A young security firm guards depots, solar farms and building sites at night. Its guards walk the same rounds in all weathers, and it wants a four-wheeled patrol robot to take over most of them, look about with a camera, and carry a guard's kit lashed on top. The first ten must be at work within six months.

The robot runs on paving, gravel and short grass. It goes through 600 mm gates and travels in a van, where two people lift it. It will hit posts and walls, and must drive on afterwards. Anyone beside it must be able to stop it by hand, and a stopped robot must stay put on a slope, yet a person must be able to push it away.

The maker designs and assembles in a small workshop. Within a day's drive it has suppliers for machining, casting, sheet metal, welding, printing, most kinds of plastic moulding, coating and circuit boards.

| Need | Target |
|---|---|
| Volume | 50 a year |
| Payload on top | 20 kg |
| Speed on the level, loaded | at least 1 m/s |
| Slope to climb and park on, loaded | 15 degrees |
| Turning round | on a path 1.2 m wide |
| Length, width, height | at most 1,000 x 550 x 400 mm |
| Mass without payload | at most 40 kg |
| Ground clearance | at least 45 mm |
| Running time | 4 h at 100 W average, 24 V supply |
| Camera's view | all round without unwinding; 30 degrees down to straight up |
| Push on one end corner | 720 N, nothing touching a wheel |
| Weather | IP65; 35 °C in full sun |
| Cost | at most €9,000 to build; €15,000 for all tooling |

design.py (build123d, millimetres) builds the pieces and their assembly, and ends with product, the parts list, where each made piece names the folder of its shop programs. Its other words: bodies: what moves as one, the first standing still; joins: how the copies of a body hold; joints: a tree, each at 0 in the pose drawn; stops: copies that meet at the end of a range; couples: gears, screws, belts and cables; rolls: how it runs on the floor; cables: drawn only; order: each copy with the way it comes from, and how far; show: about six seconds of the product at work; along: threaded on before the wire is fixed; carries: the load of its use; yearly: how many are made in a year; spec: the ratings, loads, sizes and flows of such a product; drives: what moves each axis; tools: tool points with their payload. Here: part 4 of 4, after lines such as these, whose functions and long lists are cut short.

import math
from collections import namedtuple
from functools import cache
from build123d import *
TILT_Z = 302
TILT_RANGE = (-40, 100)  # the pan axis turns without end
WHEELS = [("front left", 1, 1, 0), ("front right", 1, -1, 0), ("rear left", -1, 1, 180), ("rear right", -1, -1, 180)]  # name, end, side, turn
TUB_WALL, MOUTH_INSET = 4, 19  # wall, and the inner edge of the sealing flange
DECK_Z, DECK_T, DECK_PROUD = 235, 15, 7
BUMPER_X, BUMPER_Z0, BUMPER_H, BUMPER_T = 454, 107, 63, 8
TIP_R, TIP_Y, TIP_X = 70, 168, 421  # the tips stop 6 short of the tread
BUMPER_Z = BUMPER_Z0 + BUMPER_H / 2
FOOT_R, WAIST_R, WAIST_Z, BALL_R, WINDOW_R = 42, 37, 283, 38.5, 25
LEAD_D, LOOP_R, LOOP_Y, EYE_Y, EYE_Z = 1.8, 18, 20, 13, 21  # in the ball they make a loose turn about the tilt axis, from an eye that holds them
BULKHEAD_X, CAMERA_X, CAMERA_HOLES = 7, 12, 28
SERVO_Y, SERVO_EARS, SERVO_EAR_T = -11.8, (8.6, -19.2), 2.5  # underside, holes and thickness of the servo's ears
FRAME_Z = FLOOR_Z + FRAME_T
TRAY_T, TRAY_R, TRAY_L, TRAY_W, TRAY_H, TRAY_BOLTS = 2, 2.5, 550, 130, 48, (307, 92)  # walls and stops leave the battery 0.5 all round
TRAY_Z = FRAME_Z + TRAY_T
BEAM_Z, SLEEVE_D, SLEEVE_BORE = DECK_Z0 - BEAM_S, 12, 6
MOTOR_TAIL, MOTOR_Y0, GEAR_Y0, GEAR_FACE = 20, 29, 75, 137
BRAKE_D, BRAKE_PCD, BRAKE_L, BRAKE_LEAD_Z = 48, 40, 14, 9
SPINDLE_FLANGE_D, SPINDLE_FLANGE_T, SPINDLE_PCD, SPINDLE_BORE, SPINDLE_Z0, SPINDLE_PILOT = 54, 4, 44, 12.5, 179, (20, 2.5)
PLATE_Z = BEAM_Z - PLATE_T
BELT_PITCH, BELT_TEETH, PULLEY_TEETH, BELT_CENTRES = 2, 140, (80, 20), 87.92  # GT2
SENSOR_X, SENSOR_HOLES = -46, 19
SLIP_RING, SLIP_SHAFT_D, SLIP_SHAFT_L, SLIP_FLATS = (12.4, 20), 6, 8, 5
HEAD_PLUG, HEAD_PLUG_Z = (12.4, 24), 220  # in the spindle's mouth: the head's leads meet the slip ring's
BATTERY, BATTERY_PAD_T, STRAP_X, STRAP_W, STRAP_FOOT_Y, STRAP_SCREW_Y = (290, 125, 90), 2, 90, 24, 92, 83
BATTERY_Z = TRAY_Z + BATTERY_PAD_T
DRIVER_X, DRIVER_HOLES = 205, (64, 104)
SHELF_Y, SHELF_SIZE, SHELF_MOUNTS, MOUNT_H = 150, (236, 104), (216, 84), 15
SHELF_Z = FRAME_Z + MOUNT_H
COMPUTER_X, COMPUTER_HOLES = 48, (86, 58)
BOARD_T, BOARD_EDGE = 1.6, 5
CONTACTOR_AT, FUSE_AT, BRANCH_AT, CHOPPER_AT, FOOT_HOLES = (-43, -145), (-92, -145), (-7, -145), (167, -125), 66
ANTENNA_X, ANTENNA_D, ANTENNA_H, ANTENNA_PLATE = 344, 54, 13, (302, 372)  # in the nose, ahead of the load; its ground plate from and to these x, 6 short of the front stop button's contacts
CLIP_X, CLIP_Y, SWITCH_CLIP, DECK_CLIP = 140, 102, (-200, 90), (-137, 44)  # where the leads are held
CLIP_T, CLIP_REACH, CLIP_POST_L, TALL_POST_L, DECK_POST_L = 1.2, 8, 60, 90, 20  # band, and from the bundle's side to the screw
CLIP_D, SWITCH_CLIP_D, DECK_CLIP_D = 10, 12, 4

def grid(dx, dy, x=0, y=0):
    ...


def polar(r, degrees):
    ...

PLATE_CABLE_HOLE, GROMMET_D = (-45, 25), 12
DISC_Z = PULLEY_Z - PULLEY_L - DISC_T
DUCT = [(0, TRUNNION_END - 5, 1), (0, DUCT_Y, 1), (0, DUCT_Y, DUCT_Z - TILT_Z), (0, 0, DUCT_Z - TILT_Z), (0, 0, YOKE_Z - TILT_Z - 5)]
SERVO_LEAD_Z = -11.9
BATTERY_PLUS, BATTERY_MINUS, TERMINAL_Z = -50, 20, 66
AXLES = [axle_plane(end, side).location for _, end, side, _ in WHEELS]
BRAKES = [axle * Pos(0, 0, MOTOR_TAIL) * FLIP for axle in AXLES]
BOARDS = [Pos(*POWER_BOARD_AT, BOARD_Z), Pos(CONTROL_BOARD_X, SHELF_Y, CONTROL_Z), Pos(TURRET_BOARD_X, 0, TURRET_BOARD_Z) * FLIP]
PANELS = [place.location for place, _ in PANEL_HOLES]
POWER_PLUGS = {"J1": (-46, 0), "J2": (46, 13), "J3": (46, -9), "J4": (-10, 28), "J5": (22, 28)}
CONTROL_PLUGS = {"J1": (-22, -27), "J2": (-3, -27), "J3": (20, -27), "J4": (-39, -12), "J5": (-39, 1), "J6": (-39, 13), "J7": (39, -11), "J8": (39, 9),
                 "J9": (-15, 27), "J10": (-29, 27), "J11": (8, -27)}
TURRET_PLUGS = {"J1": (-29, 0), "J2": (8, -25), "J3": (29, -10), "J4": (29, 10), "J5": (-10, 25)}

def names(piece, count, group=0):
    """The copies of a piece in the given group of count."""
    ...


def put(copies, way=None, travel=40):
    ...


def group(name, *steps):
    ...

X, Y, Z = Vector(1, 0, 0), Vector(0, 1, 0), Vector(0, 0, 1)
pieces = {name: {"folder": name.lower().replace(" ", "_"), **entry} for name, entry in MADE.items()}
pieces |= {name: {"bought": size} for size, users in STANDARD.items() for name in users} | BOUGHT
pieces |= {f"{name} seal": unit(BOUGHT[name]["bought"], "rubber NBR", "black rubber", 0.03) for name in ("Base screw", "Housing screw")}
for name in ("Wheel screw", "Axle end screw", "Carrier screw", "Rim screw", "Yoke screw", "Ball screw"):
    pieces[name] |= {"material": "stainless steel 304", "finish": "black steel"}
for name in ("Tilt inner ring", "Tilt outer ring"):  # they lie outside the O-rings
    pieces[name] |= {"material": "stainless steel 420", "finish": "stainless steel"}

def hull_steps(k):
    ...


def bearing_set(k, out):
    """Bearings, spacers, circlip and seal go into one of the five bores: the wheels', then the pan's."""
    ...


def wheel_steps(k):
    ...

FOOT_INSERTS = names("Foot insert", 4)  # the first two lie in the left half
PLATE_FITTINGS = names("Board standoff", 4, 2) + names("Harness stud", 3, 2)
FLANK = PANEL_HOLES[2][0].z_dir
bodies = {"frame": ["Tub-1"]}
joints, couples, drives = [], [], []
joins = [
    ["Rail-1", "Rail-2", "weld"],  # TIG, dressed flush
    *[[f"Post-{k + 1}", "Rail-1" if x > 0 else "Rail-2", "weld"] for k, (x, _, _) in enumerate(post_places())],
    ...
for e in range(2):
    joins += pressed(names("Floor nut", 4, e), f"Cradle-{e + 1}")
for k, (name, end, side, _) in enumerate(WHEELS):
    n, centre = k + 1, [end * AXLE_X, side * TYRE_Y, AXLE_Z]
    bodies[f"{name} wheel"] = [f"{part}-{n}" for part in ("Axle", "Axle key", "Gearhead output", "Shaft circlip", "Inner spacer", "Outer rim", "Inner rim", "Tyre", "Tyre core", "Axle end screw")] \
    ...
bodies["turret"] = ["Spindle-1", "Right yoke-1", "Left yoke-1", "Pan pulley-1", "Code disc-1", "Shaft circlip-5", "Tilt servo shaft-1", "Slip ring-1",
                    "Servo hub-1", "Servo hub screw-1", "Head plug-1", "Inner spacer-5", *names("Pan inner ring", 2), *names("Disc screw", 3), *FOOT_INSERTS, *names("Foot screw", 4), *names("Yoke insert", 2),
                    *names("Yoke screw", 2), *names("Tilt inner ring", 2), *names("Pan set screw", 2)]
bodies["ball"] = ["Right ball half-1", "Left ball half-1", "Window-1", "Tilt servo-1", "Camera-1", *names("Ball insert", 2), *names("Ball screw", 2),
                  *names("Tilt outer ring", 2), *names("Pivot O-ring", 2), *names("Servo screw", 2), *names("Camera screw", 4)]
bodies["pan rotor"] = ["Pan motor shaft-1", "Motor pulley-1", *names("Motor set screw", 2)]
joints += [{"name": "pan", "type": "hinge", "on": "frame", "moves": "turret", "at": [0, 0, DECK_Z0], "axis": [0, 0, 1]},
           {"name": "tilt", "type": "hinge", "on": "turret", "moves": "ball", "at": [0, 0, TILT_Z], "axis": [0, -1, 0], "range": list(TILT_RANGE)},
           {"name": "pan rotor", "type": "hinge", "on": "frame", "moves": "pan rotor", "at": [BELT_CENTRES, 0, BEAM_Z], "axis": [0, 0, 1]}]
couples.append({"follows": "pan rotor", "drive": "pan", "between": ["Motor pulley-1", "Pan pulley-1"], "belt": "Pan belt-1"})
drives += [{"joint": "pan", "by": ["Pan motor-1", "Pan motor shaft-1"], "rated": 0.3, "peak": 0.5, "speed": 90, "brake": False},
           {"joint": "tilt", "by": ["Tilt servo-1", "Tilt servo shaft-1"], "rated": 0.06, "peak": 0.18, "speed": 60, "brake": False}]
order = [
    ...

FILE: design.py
    group("shelf", put("Electronics shelf-1"), put(names("Board standoff", 4, 1), -Z, 20), put(["Computer-1", "Control board-1"], Z),
          put(names("Computer screw", 4), -Z, 15), put(names("Board screw", 4, 1), Z, 15)),
    put("@shelf", Z, 200), put(names("Shelf screw", 4), Z, 200),
    put(["Switch washer-2", "Socket washer-2", "Vent washer-1"], FLANK, 10), put(["Main switch knob-1", "Release switch-1", "Vent-1"], FLANK, 35),
    put(["Main switch-1", "Socket nut-2", "Vent nut-1"], -FLANK, 30),
    put(names("Clip post", 4) + names("Tall clip post", 2), Z, 200), put(names("Cable clip", 4) + names("Large cable clip", 2), Z, 200), put(names("Clip screw", 6), Z, 200),
    put("Battery-1", Z, 200),
    *[step for k in (1, 2) for step in (group(f"strap {k}", put(f"Battery strap-{k}"), put(f"Strap pad-{k}", -Z, 100)), put(f"@strap {k}", Z, 200))],
    put(names("Strap screw", 4), Z, 200),
    # Camera and servo go in with their own leads, whose bare ends are drawn through the eye, the left bearing and the duct as each is put on.
    # The head plug is crimped on under the yoke's foot, and pushed into its socket in the spindle
    group("servo", put(["Tilt servo-1", "Tilt servo shaft-1"]), put("Servo hub-1", -Y, 10), put("Servo hub screw-1", -Y, 10)),
    group("spindle", put("Spindle-1"), put(["Slip ring-1", "Slip ring shaft-1"], -Z, 30), put("Head plug-1", Z)),
    group("left ball", put("Left ball half-1"), put("Pivot O-ring-2", Y, 15), put(["Tilt outer ring-2", "Tilt inner ring-2"], Y, 15)),
    group("ball", put("Right ball half-1"), put(names("Ball insert", 2), Y, 15), put("Pivot O-ring-1", -Y, 15), put(["Tilt outer ring-1", "Tilt inner ring-1"], -Y, 15),
          put("@servo", Y, 60), put(names("Servo screw", 2), Y), put("Camera-1", X), put(names("Camera screw", 4), X),
          put("@left ball", Y), put(names("Ball screw", 2), Y), put("Window-1", X, 20)),
    group("left yoke", put("Left yoke-1"), put(FOOT_INSERTS[:2], -Z, 25)),
    group("turret base", *bearing_set(4, Z)),
    group("turret", put("Right yoke-1"), put(FOOT_INSERTS[2:], -Z, 25), put(names("Yoke insert", 2), Y, 15), put("@ball", Y, 60),
          put("@left yoke", Y, 60), put(names("Yoke screw", 2), Y, 50), put("@spindle", -Z, 30), put(names("Foot screw", 4), -Z, 30),
          put("@turret base", -Z, 80), put("Shaft circlip-5", -Z, 30)),
    group("antenna", put("Antenna plate-1"), put("Antenna-1", Z, 20)),
    group("rail", put("Rail-1"), put("Rail-2", -X, 20), put(names("Post", 24), -Z, 20)),
    group("pan plate", put("Pan plate-1"), put(PLATE_FITTINGS + ["Pan motor-1", "Pan motor shaft-1"], Z),
          put(names("Pan motor screw", 4), -Z), put("Grommet-1", Z, 15), put(names("Short clip post", 2), -Z), put(names("Small cable clip", 2), -Z), put(names("Clip screw", 2, 3), -Z)),
    group("deck", put("Deck-1"), put(names("Deck insert", 16), -Z, 20), put("@rail", Z, 20), put(names("Post screw", 24), -Z, 30), put("Deck gasket-1", -Z, 20),
          put("Turret gasket-1", Z, 10), put("@turret", Z, 80), put(names("Base screw", 4) + names("Base screw seal", 4), -Z, 50),
          put(names("Deck beam", 2), -Z, 50), put(names("Beam sleeve", 12), -Z, 25), put("@antenna", -Z), put(names("Beam screw", 4), -Z),
          put("@pan plate", -Z, 60), put(names("Beam screw", 4, 1), -Z), put(["Pan pulley-1", "Motor pulley-1"], -Z),
          *[put(f"{part} set screw-{k}", way, 15) for part in ("Pan", "Motor") for k, way in ((1, X), (2, Y))],
          {"put": ["Pan belt-1"], "in_place": "threaded"},  # laid over the flanges with the motor slid in, then tightened
          put("Code disc-1", -Z, 15), put(names("Disc screw", 3), -Z, 15), put("Slip ring stay-1", -Z, 20), put("Stud nut-17", -Z),
          put("Pan sensor-1", -X, 12), put(names("Sensor screw", 2), -Z), put("Turret board-1", -Z), put(names("Board screw", 4, 2), -Z),
          put(names("Long stud", 4) + names("Short stud", 4), -Z, 50), put(names("Beam pillar", 4) + names("Side pillar", 4), -Z, 30)),
    put("@deck", Z, 200), *hull_steps(3), *hull_steps(4),
    *[step for k in range(4) for step in wheel_steps(k)],
]


def cable(d, colour, *corners, bodies=("frame",)):
    """Straight runs between the corners, joined by bends of a little over three diameters; bodies: one for all, or one a corner."""
    corners, radius = [Vector(c) for c in corners], 3.1 * d
    owners = list(bodies) + [bodies[-1]] * len(corners)
    ways = [(b - a).normalized() for a, b in zip(corners, corners[1:])]
    points = [(owners[0], corners[0], ways[0])]
    for owner, corner, before, after in zip(owners[1:], corners[1:-1], ways, ways[1:]):
        reach = radius * math.tan(math.radians(before.get_angle(after)) / 2)
        points += [(owner, corner - before * reach, before), (owner, corner + after * reach, after)]
    points.append((owners[len(corners) - 1], corners[-1], ways[-1]))
    points = [p for p, q in zip(points, points[1:]) if (p[1] - q[1]).length > 0.5] + points[-1:]
    return {"d": d, "finish": f"{colour} rubber", "through": [[owner, [round(v, 2) for v in p], [round(v, 3) for v in way]] for owner, p, way in points]}


def over(d, colour, start, end, z, *via):
    """Rises from one socket to height z, runs by the places given (at z, unless they have a height), and drops into the other socket."""
    start, end, via = Vector(start), Vector(end), [(*place, z)[:3] for place in via]
    return cable(d, colour, start, (start.X, start.Y, z), *via, (end.X, end.Y, via[-1][2] if via else z), end)


def lane(side, slot, *stations):
    """Places along the left (1) or right (-1) harness; slot: outward and up from the middle of its clips."""
    return [(x, side * (CLIP_Y + slot[0]), CLIP_Z + slot[1]) for x in stations]


def socket(board, plugs, name):
    return (BOARDS[board] * Pos(*plugs[name], BOARD_T)).position


def power(name):
    return socket(0, POWER_PLUGS, name)


def control(name):
    return socket(1, CONTROL_PLUGS, name)


def turret(name):
    return socket(2, TURRET_PLUGS, name)


def driver_plug(end, edge, y):
    return Vector(end * (DRIVER_X + edge * 28), y, TRAY_Z + 33)


def panel_back(k, depth, x=0, y=0):
    return (PANELS[k] * Pos(x, y, -TUB_WALL - depth)).position


def computer_plug(x):
    return Vector(COMPUTER_X + x, SHELF_Y - 30, SHELF_Z + TRAY_T + 34)


def battery_lead(d, colour, x, dz, *rest):
    return cable(d, colour, (x, -BATTERY[1] / 2 - 8, BATTERY_Z + TERMINAL_Z + dz), *rest)


def above(point, z):
    return Vector(point.X, point.Y, z)


def switch_lead(start, rise, via, dx, end):
    """From the right bay round the battery's rear end, through both tall clips, to the main switch."""
    x = SWITCH_CLIP[0] + dx
    return cable(5.5, "red", start, above(start, end.Z + rise), *[(*p, end.Z + rise) for p in via], (x, dx - 132, end.Z), (x, 145 - dx, end.Z), (end.X, 145 - dx, end.Z), end)


def ball_lead(colour, side, *source):
    """From the head plug up the spindle and the duct, once round the tilt axis, and through the eye to its source in the ball."""
    d = side * LEAD_D / 2
    loop = [(x, LOOP_Y - d, z) for x, z in (polar(LOOP_R + d, a) for a in (-135, -90, -45, 0))]
    way = [(d, 0, HEAD_PLUG_Z + HEAD_PLUG[1] - TILT_Z), *[(d, y, z) for _, y, z in DUCT[3:0:-1]], (d, 15 - d, 1), (-LOOP_R, 15 - d, 1), *loop,
           (LOOP_R + d, LOOP_Y - d, EYE_Z), (d, LOOP_Y - d, EYE_Z), *source]
    return cable(LEAD_D, colour, *[Vector(p) + Z * TILT_Z for p in way], bodies=("turret", "turret", "turret", "turret", "ball"))


def brake_plug(k, dx):
    return (BRAKES[k] * Pos(0, 3 - BRAKE_D / 2, BRAKE_LEAD_Z)).position + X * (dx * WHEELS[k][1])


FUSE_IN, FUSE_OUT = [Vector(FUSE_AT[0], FUSE_AT[1] + y, FRAME_Z + 28) for y in (14, -14)]
CONTACTOR_OUT, CONTACTOR_IN = [Vector(CONTACTOR_AT[0], CONTACTOR_AT[1] + y, FRAME_Z + 54) for y in (14, -14)]
SENSE_OUT, BRANCH_OUT, SENSE_IN, BRANCH_IN = [Vector(x, y, FRAME_Z + 28) for x, y in grid(10, 28, *BRANCH_AT)]
CHOPPER_PLUS, CHOPPER_MINUS = [Vector(CHOPPER_AT[0], CHOPPER_AT[1] + y, FRAME_Z + 36) for y in (14, -14)]
COIL = Vector(CONTACTOR_AT[0] - 15, CONTACTOR_AT[1], FRAME_Z + 46)
POLE_Z = BATTERY_Z + TERMINAL_Z
SWITCH_IN, SWITCH_OUT, RELEASE_BACK = panel_back(2, 38, -8, 12), panel_back(2, 38, 8, 12), panel_back(4, 21.2)
STOP_BACK, CHARGE_BACK, FRONT_STOP_BACK = panel_back(0, 42, 0, -8), panel_back(1, 12), panel_back(5, 42, 0, -8)
CLIP_Z, DECK_CLIP_Z = FRAME_Z + CLIP_POST_L + CLIP_T + CLIP_D / 2, PLATE_Z - DECK_POST_L - CLIP_T - DECK_CLIP_D / 2
TOP_IN, TOP_OUT, LOW_IN, LOW_OUT = (-2.25, 1.5), (2.25, 1.5), (-2, -2.6), (1.5, -2.6)
TOP_MID = (0, 3.55)  # room for a thin lead above two of 3 mm
TOP_Z, LOW_Z = CLIP_Z + TOP_IN[1], CLIP_Z + LOW_IN[1]
PAN_PLUG, SENSOR_PLUG = Vector(BELT_CENTRES - 26, 0, BEAM_Z + 14), Vector(SENSOR_X, 0, DISC_Z - 4.5)

# Supply rails and what they feed
#   24 V battery rail, 37 A at most: battery (25.6 V, 20 Ah) - 40 A main fuse - main switch - contactor, 6 mm2; from the contactor's stud, 4 mm2 to the
#       7.5 A branch fuse, and 0.75 mm2 on to power board J1
#   24 V drive rail: contactor - front and rear dual drivers, 4 mm2. Each driver limits its supply to 16 A (a spin on the spot takes 11).
#       Each motor has a phase lead (3 x 1.5 mm2, 14 A peak) and a Hall and encoder lead.
#       The brake chopper on the front driver's terminals burns what a full or cold battery won't take: 110 W down 18 degrees at full speed
#   12 V, 2 x 3 A, from the power board: computer with its fan (J2) and turret board (J3), which drives the pan motor and makes 5 V, 1 A, for tilt servo and pan sensor.
#       The computer's plug is a Mini-Fit Jr., which fits none of the 24 V Micro-Fit sockets
#   24 V control rail, fused 4 A, from the power board (J4): control board, which makes its own 5 V and 3.3 V
#   Stop buttons, the rear one on control board J4 and the front one on J11; the board puts them in series in each of two channels.
#       The controller reads both channels, and won't start if they differ:
#       RUN feeds the contactor's coil (J2) and the front and rear pairs of brakes (J5, J6), each switched to ground by the controller
#       ENABLE goes in the CAN leads to both drivers' enable inputs and to the power board's converter for the turret, so pan and tilt stop too
#       A lapse of the controller's watchdog also drops the contactor and applies the brakes. Computer and camera stay on
#   Precharge: RUN - 15 ohm - third core of the coil's lead - 2 A branch fuse - drive rail. The controller reads the rail there: it closes the contactor
#       only once the drivers are charged, and takes a rail that stays up after a stop for a welded contactor
#   Brake release: the switch on J10 feeds the brakes past both stop buttons; only while a hand holds it in, the controller lifts them and keeps the contactor open.
#       Let go, they fall in. The robot stops driving at a tenth of its charge, which leaves this feed for hours
#   CAN: control board J3 to the front driver, J9 to the rear driver, J7 to the power board (J5) and on in the deck lead to the turret board.
#       120 ohm end it on the control board and on the turret board; the drivers hang on short stubs, their own terminators off.
#       A TVS array guards the pair at each of its sockets on the control board and the turret board
#   Head: turret board J4 - slip ring - head plug - the camera's USB lead (four cores) and the servo's lead (5 V, ground and pulse); USB goes on to the computer.
#       Each has a loose turn of 120 mm in the ball, which takes the tilt's 140 degrees by bending; it is drawn at rest
#   Charging: rear socket - the battery's fused charging socket, 7 A
# Heat: of 100 W, about 43 stay in the hull (brakes and contactor hold on 7 W together; the gearheads stand outside). The computer's fan stirs the air; walls,
#   deck, and the metal path through frame and posts to the bumpers pass 5.6 W/K. That is 8 K, and 11 more in full sun: 54 C inside on a day of 35
# No lead passes over the battery or its straps, so that it lifts out; each bundle is taped to fill its clip
cables = [
    battery_lead(5.5, "red", BATTERY_PLUS, 4, (BATTERY_PLUS, -98, POLE_Z + 4), above(FUSE_IN, POLE_Z + 4), FUSE_IN),
    switch_lead(FUSE_OUT, 0, [], 2.9, SWITCH_IN), switch_lead(CONTACTOR_IN, 9, [(-115, CONTACTOR_IN.Y)], -2.9, SWITCH_OUT),
    *[over(4.5, "red", CONTACTOR_OUT, driver_plug(end, -1, -32), TOP_Z + 1, *lane(-1, TOP_OUT, CONTACTOR_AT[0] + end * 30, end * 177)) for end in (1, -1)],
    *[battery_lead(4.5, "black", BATTERY_MINUS + end * 2.5, TOP_Z - POLE_Z, *lane(-1, TOP_IN, BATTERY_MINUS + end * 2.5, end * 168), (end * 168, -45, TOP_Z),
                   above(driver_plug(end, -1, -18), TOP_Z), driver_plug(end, -1, -18)) for end in (1, -1)],
    over(4.5, "red", CHOPPER_PLUS, driver_plug(1, -1, -38), 121),
    over(4.5, "black", CHOPPER_MINUS, driver_plug(1, -1, -24) + X * 5, 121, (184, -110)),
    over(4.5, "red", CONTACTOR_IN + X * 2, BRANCH_IN, 135), over(4.5, "red", CONTACTOR_OUT + X * 2 - Y * 3, SENSE_IN, 140),
    over(2.5, "red", BRANCH_OUT, power("J1") - Y * 2.5, 110),
    over(1.6, "yellow", SENSE_OUT, COIL + X * 3, 122, (BRANCH_AT[0] + 5, CONTACTOR_AT[1])),
    battery_lead(2.5, "black", BATTERY_MINUS, 4, (BATTERY_MINUS, -112, POLE_Z + 4), above(power("J1") + Y * 2.5, POLE_Z + 4), power("J1") + Y * 2.5),
    cable(4, "black", CHARGE_BACK, CHARGE_BACK + X * 50, (-280, -18, 165), (-200, 0, 148), (-180, 0, POLE_Z), (-BATTERY[0] / 2 - 4, 0, POLE_Z)),
    cable(4, "yellow", STOP_BACK, STOP_BACK + X * 30, (-310, 0, 162), (-235, 15, 162), *lane(1, TOP_IN, -165, -118), above(control("J4"), TOP_Z), control("J4")),
    cable(3, "yellow", RELEASE_BACK, above(control("J10"), RELEASE_BACK.Z), control("J10")),
    cable(2.8, "yellow", control("J11"), above(control("J11"), 140), (-20, 97, 140), (60, 97, 140), *lane(1, TOP_MID, 100, 160),
          (190, 102, 170), (240, 0, 170), FRONT_STOP_BACK - X * 33, FRONT_STOP_BACK),
    over(4, "red", power("J2"), computer_plug(38), LOW_Z, *lane(-1, LOW_OUT, 122, 163), *lane(1, LOW_OUT, 163, 118)),
    over(3, "green", power("J5"), control("J7"), LOW_Z, *lane(-1, LOW_IN, 102, 158), *lane(1, LOW_IN, 158, 0)),
    over(4, "grey", power("J4"), control("J1"), LOW_Z, *lane(-1, LOW_IN, 30, -160), *lane(1, LOW_OUT, -163, -110)),
    over(3, "yellow", COIL, control("J2"), LOW_Z, *lane(-1, LOW_OUT, -75, -164), (-164, -70), (-162, -35, LOW_Z - 6), (-158, 40, LOW_Z - 6), (-157, 70), *lane(1, LOW_IN, -157, -75)),
    over(3, "green", control("J3"), driver_plug(1, -1, 28), TOP_Z, *lane(1, TOP_IN, -15, 177)),
    over(3, "green", control("J9"), driver_plug(-1, -1, 28), 142, (-112, 140)),
    over(3, "blue", control("J8"), computer_plug(-38), 136),
    *[over(3, "yellow", control(plug), brake_plug(k, -2), 148, *via) for k, plug, via in (
        (0, "J5", [(-20, 110), *lane(1, TOP_OUT, 20, 183), (200, 50), (235, 6)]), (2, "J6", [*lane(1, TOP_OUT, -122, -175), (-205, 55), (-235, 6)]))],
    *[over(3, "yellow", brake_plug(k, 2), brake_plug(k + 1, 2), 140) for k in (0, 2)],  # on to the other brake of the pair
    *[over(d, colour, (axle * Pos(x * end * side, 24, MOTOR_TAIL + 4.5)).position, driver_plug(end, 1, side * y), z)
      for axle, (_, end, side, _) in zip(AXLES, WHEELS) for d, colour, x, y, z in ((6, "orange", -6, 30, 153), (3.5, "grey", 6, 16, 144))],
    # The deck's three leads hang in a loop, so that it can be lifted and unplugged
    over(4, "grey", power("J3"), turret("J1"), 195, (40, -195), (-95, -195), (DECK_CLIP[0], -130), *[(DECK_CLIP[0], y, DECK_CLIP_Z) for y in (-70, -22)]),
    over(3.5, "blue", computer_plug(-10), turret("J5"), 190, (0, 190), (-95, 190), (DECK_CLIP[0], 130), *[(x, y, DECK_CLIP_Z) for x, y in ((DECK_CLIP[0], 70), (DECK_CLIP[0], 28), (-107, 5))]),
    # The antenna's three coaxial leads are drawn as one
    cable(2.8, "black", computer_plug(14), above(computer_plug(14), 170), (70, 185, 170), (150, 135, 186), (235, 0, 186), (289, 0, BEAM_Z + 5), (ANTENNA_X - ANTENNA_D / 2, 0, BEAM_Z + 5)),
    cable(2.5, "orange", turret("J2"), above(turret("J2"), 174), (*PLATE_CABLE_HOLE, 174), (*PLATE_CABLE_HOLE, 208), (5, 30, 208), (40, 0, PAN_PLUG.Z), PAN_PLUG),
    over(2, "grey", turret("J3"), SENSOR_PLUG, 166),
    over(2.4, "black", turret("J4"), (0, 0, SPINDLE_Z0 - SLIP_SHAFT_L), 163),
    cable(2.4, "black", (0, 0, SPINDLE_Z0 + SLIP_RING[1]), (0, 0, HEAD_PLUG_Z), bodies=("turret",)),
    ball_lead("black", 1, (LEAD_D / 2, 5.5, EYE_Z), (LEAD_D / 2, 5.5, 0), (CAMERA_X, 5.5, 0)),
    ball_lead("orange", -1, (-LEAD_D / 2, SERVO_Y - SERVO_LEAD_Z, EYE_Z), (-LEAD_D / 2, SERVO_Y - SERVO_LEAD_Z, 4.6)),
]

product = {
    "name": "Four-wheeled patrol robot",
    "yearly": 50,
    "pieces": pieces,
    "bodies": bodies,
    "joins": joins,
    "joints": joints,
    "stops": [{"joint": "tilt", "at": angle, "between": [f"{side} ball half-1", f"{side} yoke-1"]} for angle in TILT_RANGE for side in ("Right", "Left")],
    "couples": couples,
    "drives": drives,
    "tools": [{"on": "Deck-1", "at": [0, 0, DECK_Z], "payload_kg": 20}, {"on": "Window-1", "at": [BALL_R, 0, TILT_Z], "payload_kg": 0}],
    "rolls": {"along": [1, 0, 0], "wheels": [[f"{wheel[0]} wheel", f"Tyre-{k + 1}"] for k, wheel in enumerate(WHEELS)]},
    "carries": [{"on": ["Deck-1"], "newtons": 200}],
    "cables": cables,
    "order": order,
    "show": [{"move": {"roll": 600, "pan": -40}, "seconds": 1.8}, {"move": {"pan": -150, "tilt": 35}, "seconds": 1.2},
             {"move": {"pan": 120, "tilt": 75}, "seconds": 1.6}, {"move": {"pan": 0, "tilt": -15}, "seconds": 1}, {"move": {"roll": 0, "tilt": 0}, "seconds": 1.6}],
    "spec": {"size": [2 * BUMPER_X, 480, TILT_Z + BALL_R], "grams": 30000, "volts": 24, "watts": 100, "ip": 65, "run_hours": 4,
             "loads": [{"on": "Bumper-1", "newtons": 720, "way": [-1, 0, 0], "at": [BUMPER_X, TIP_Y, BUMPER_Z]}]},  # all four drives at their peak, on one corner
}
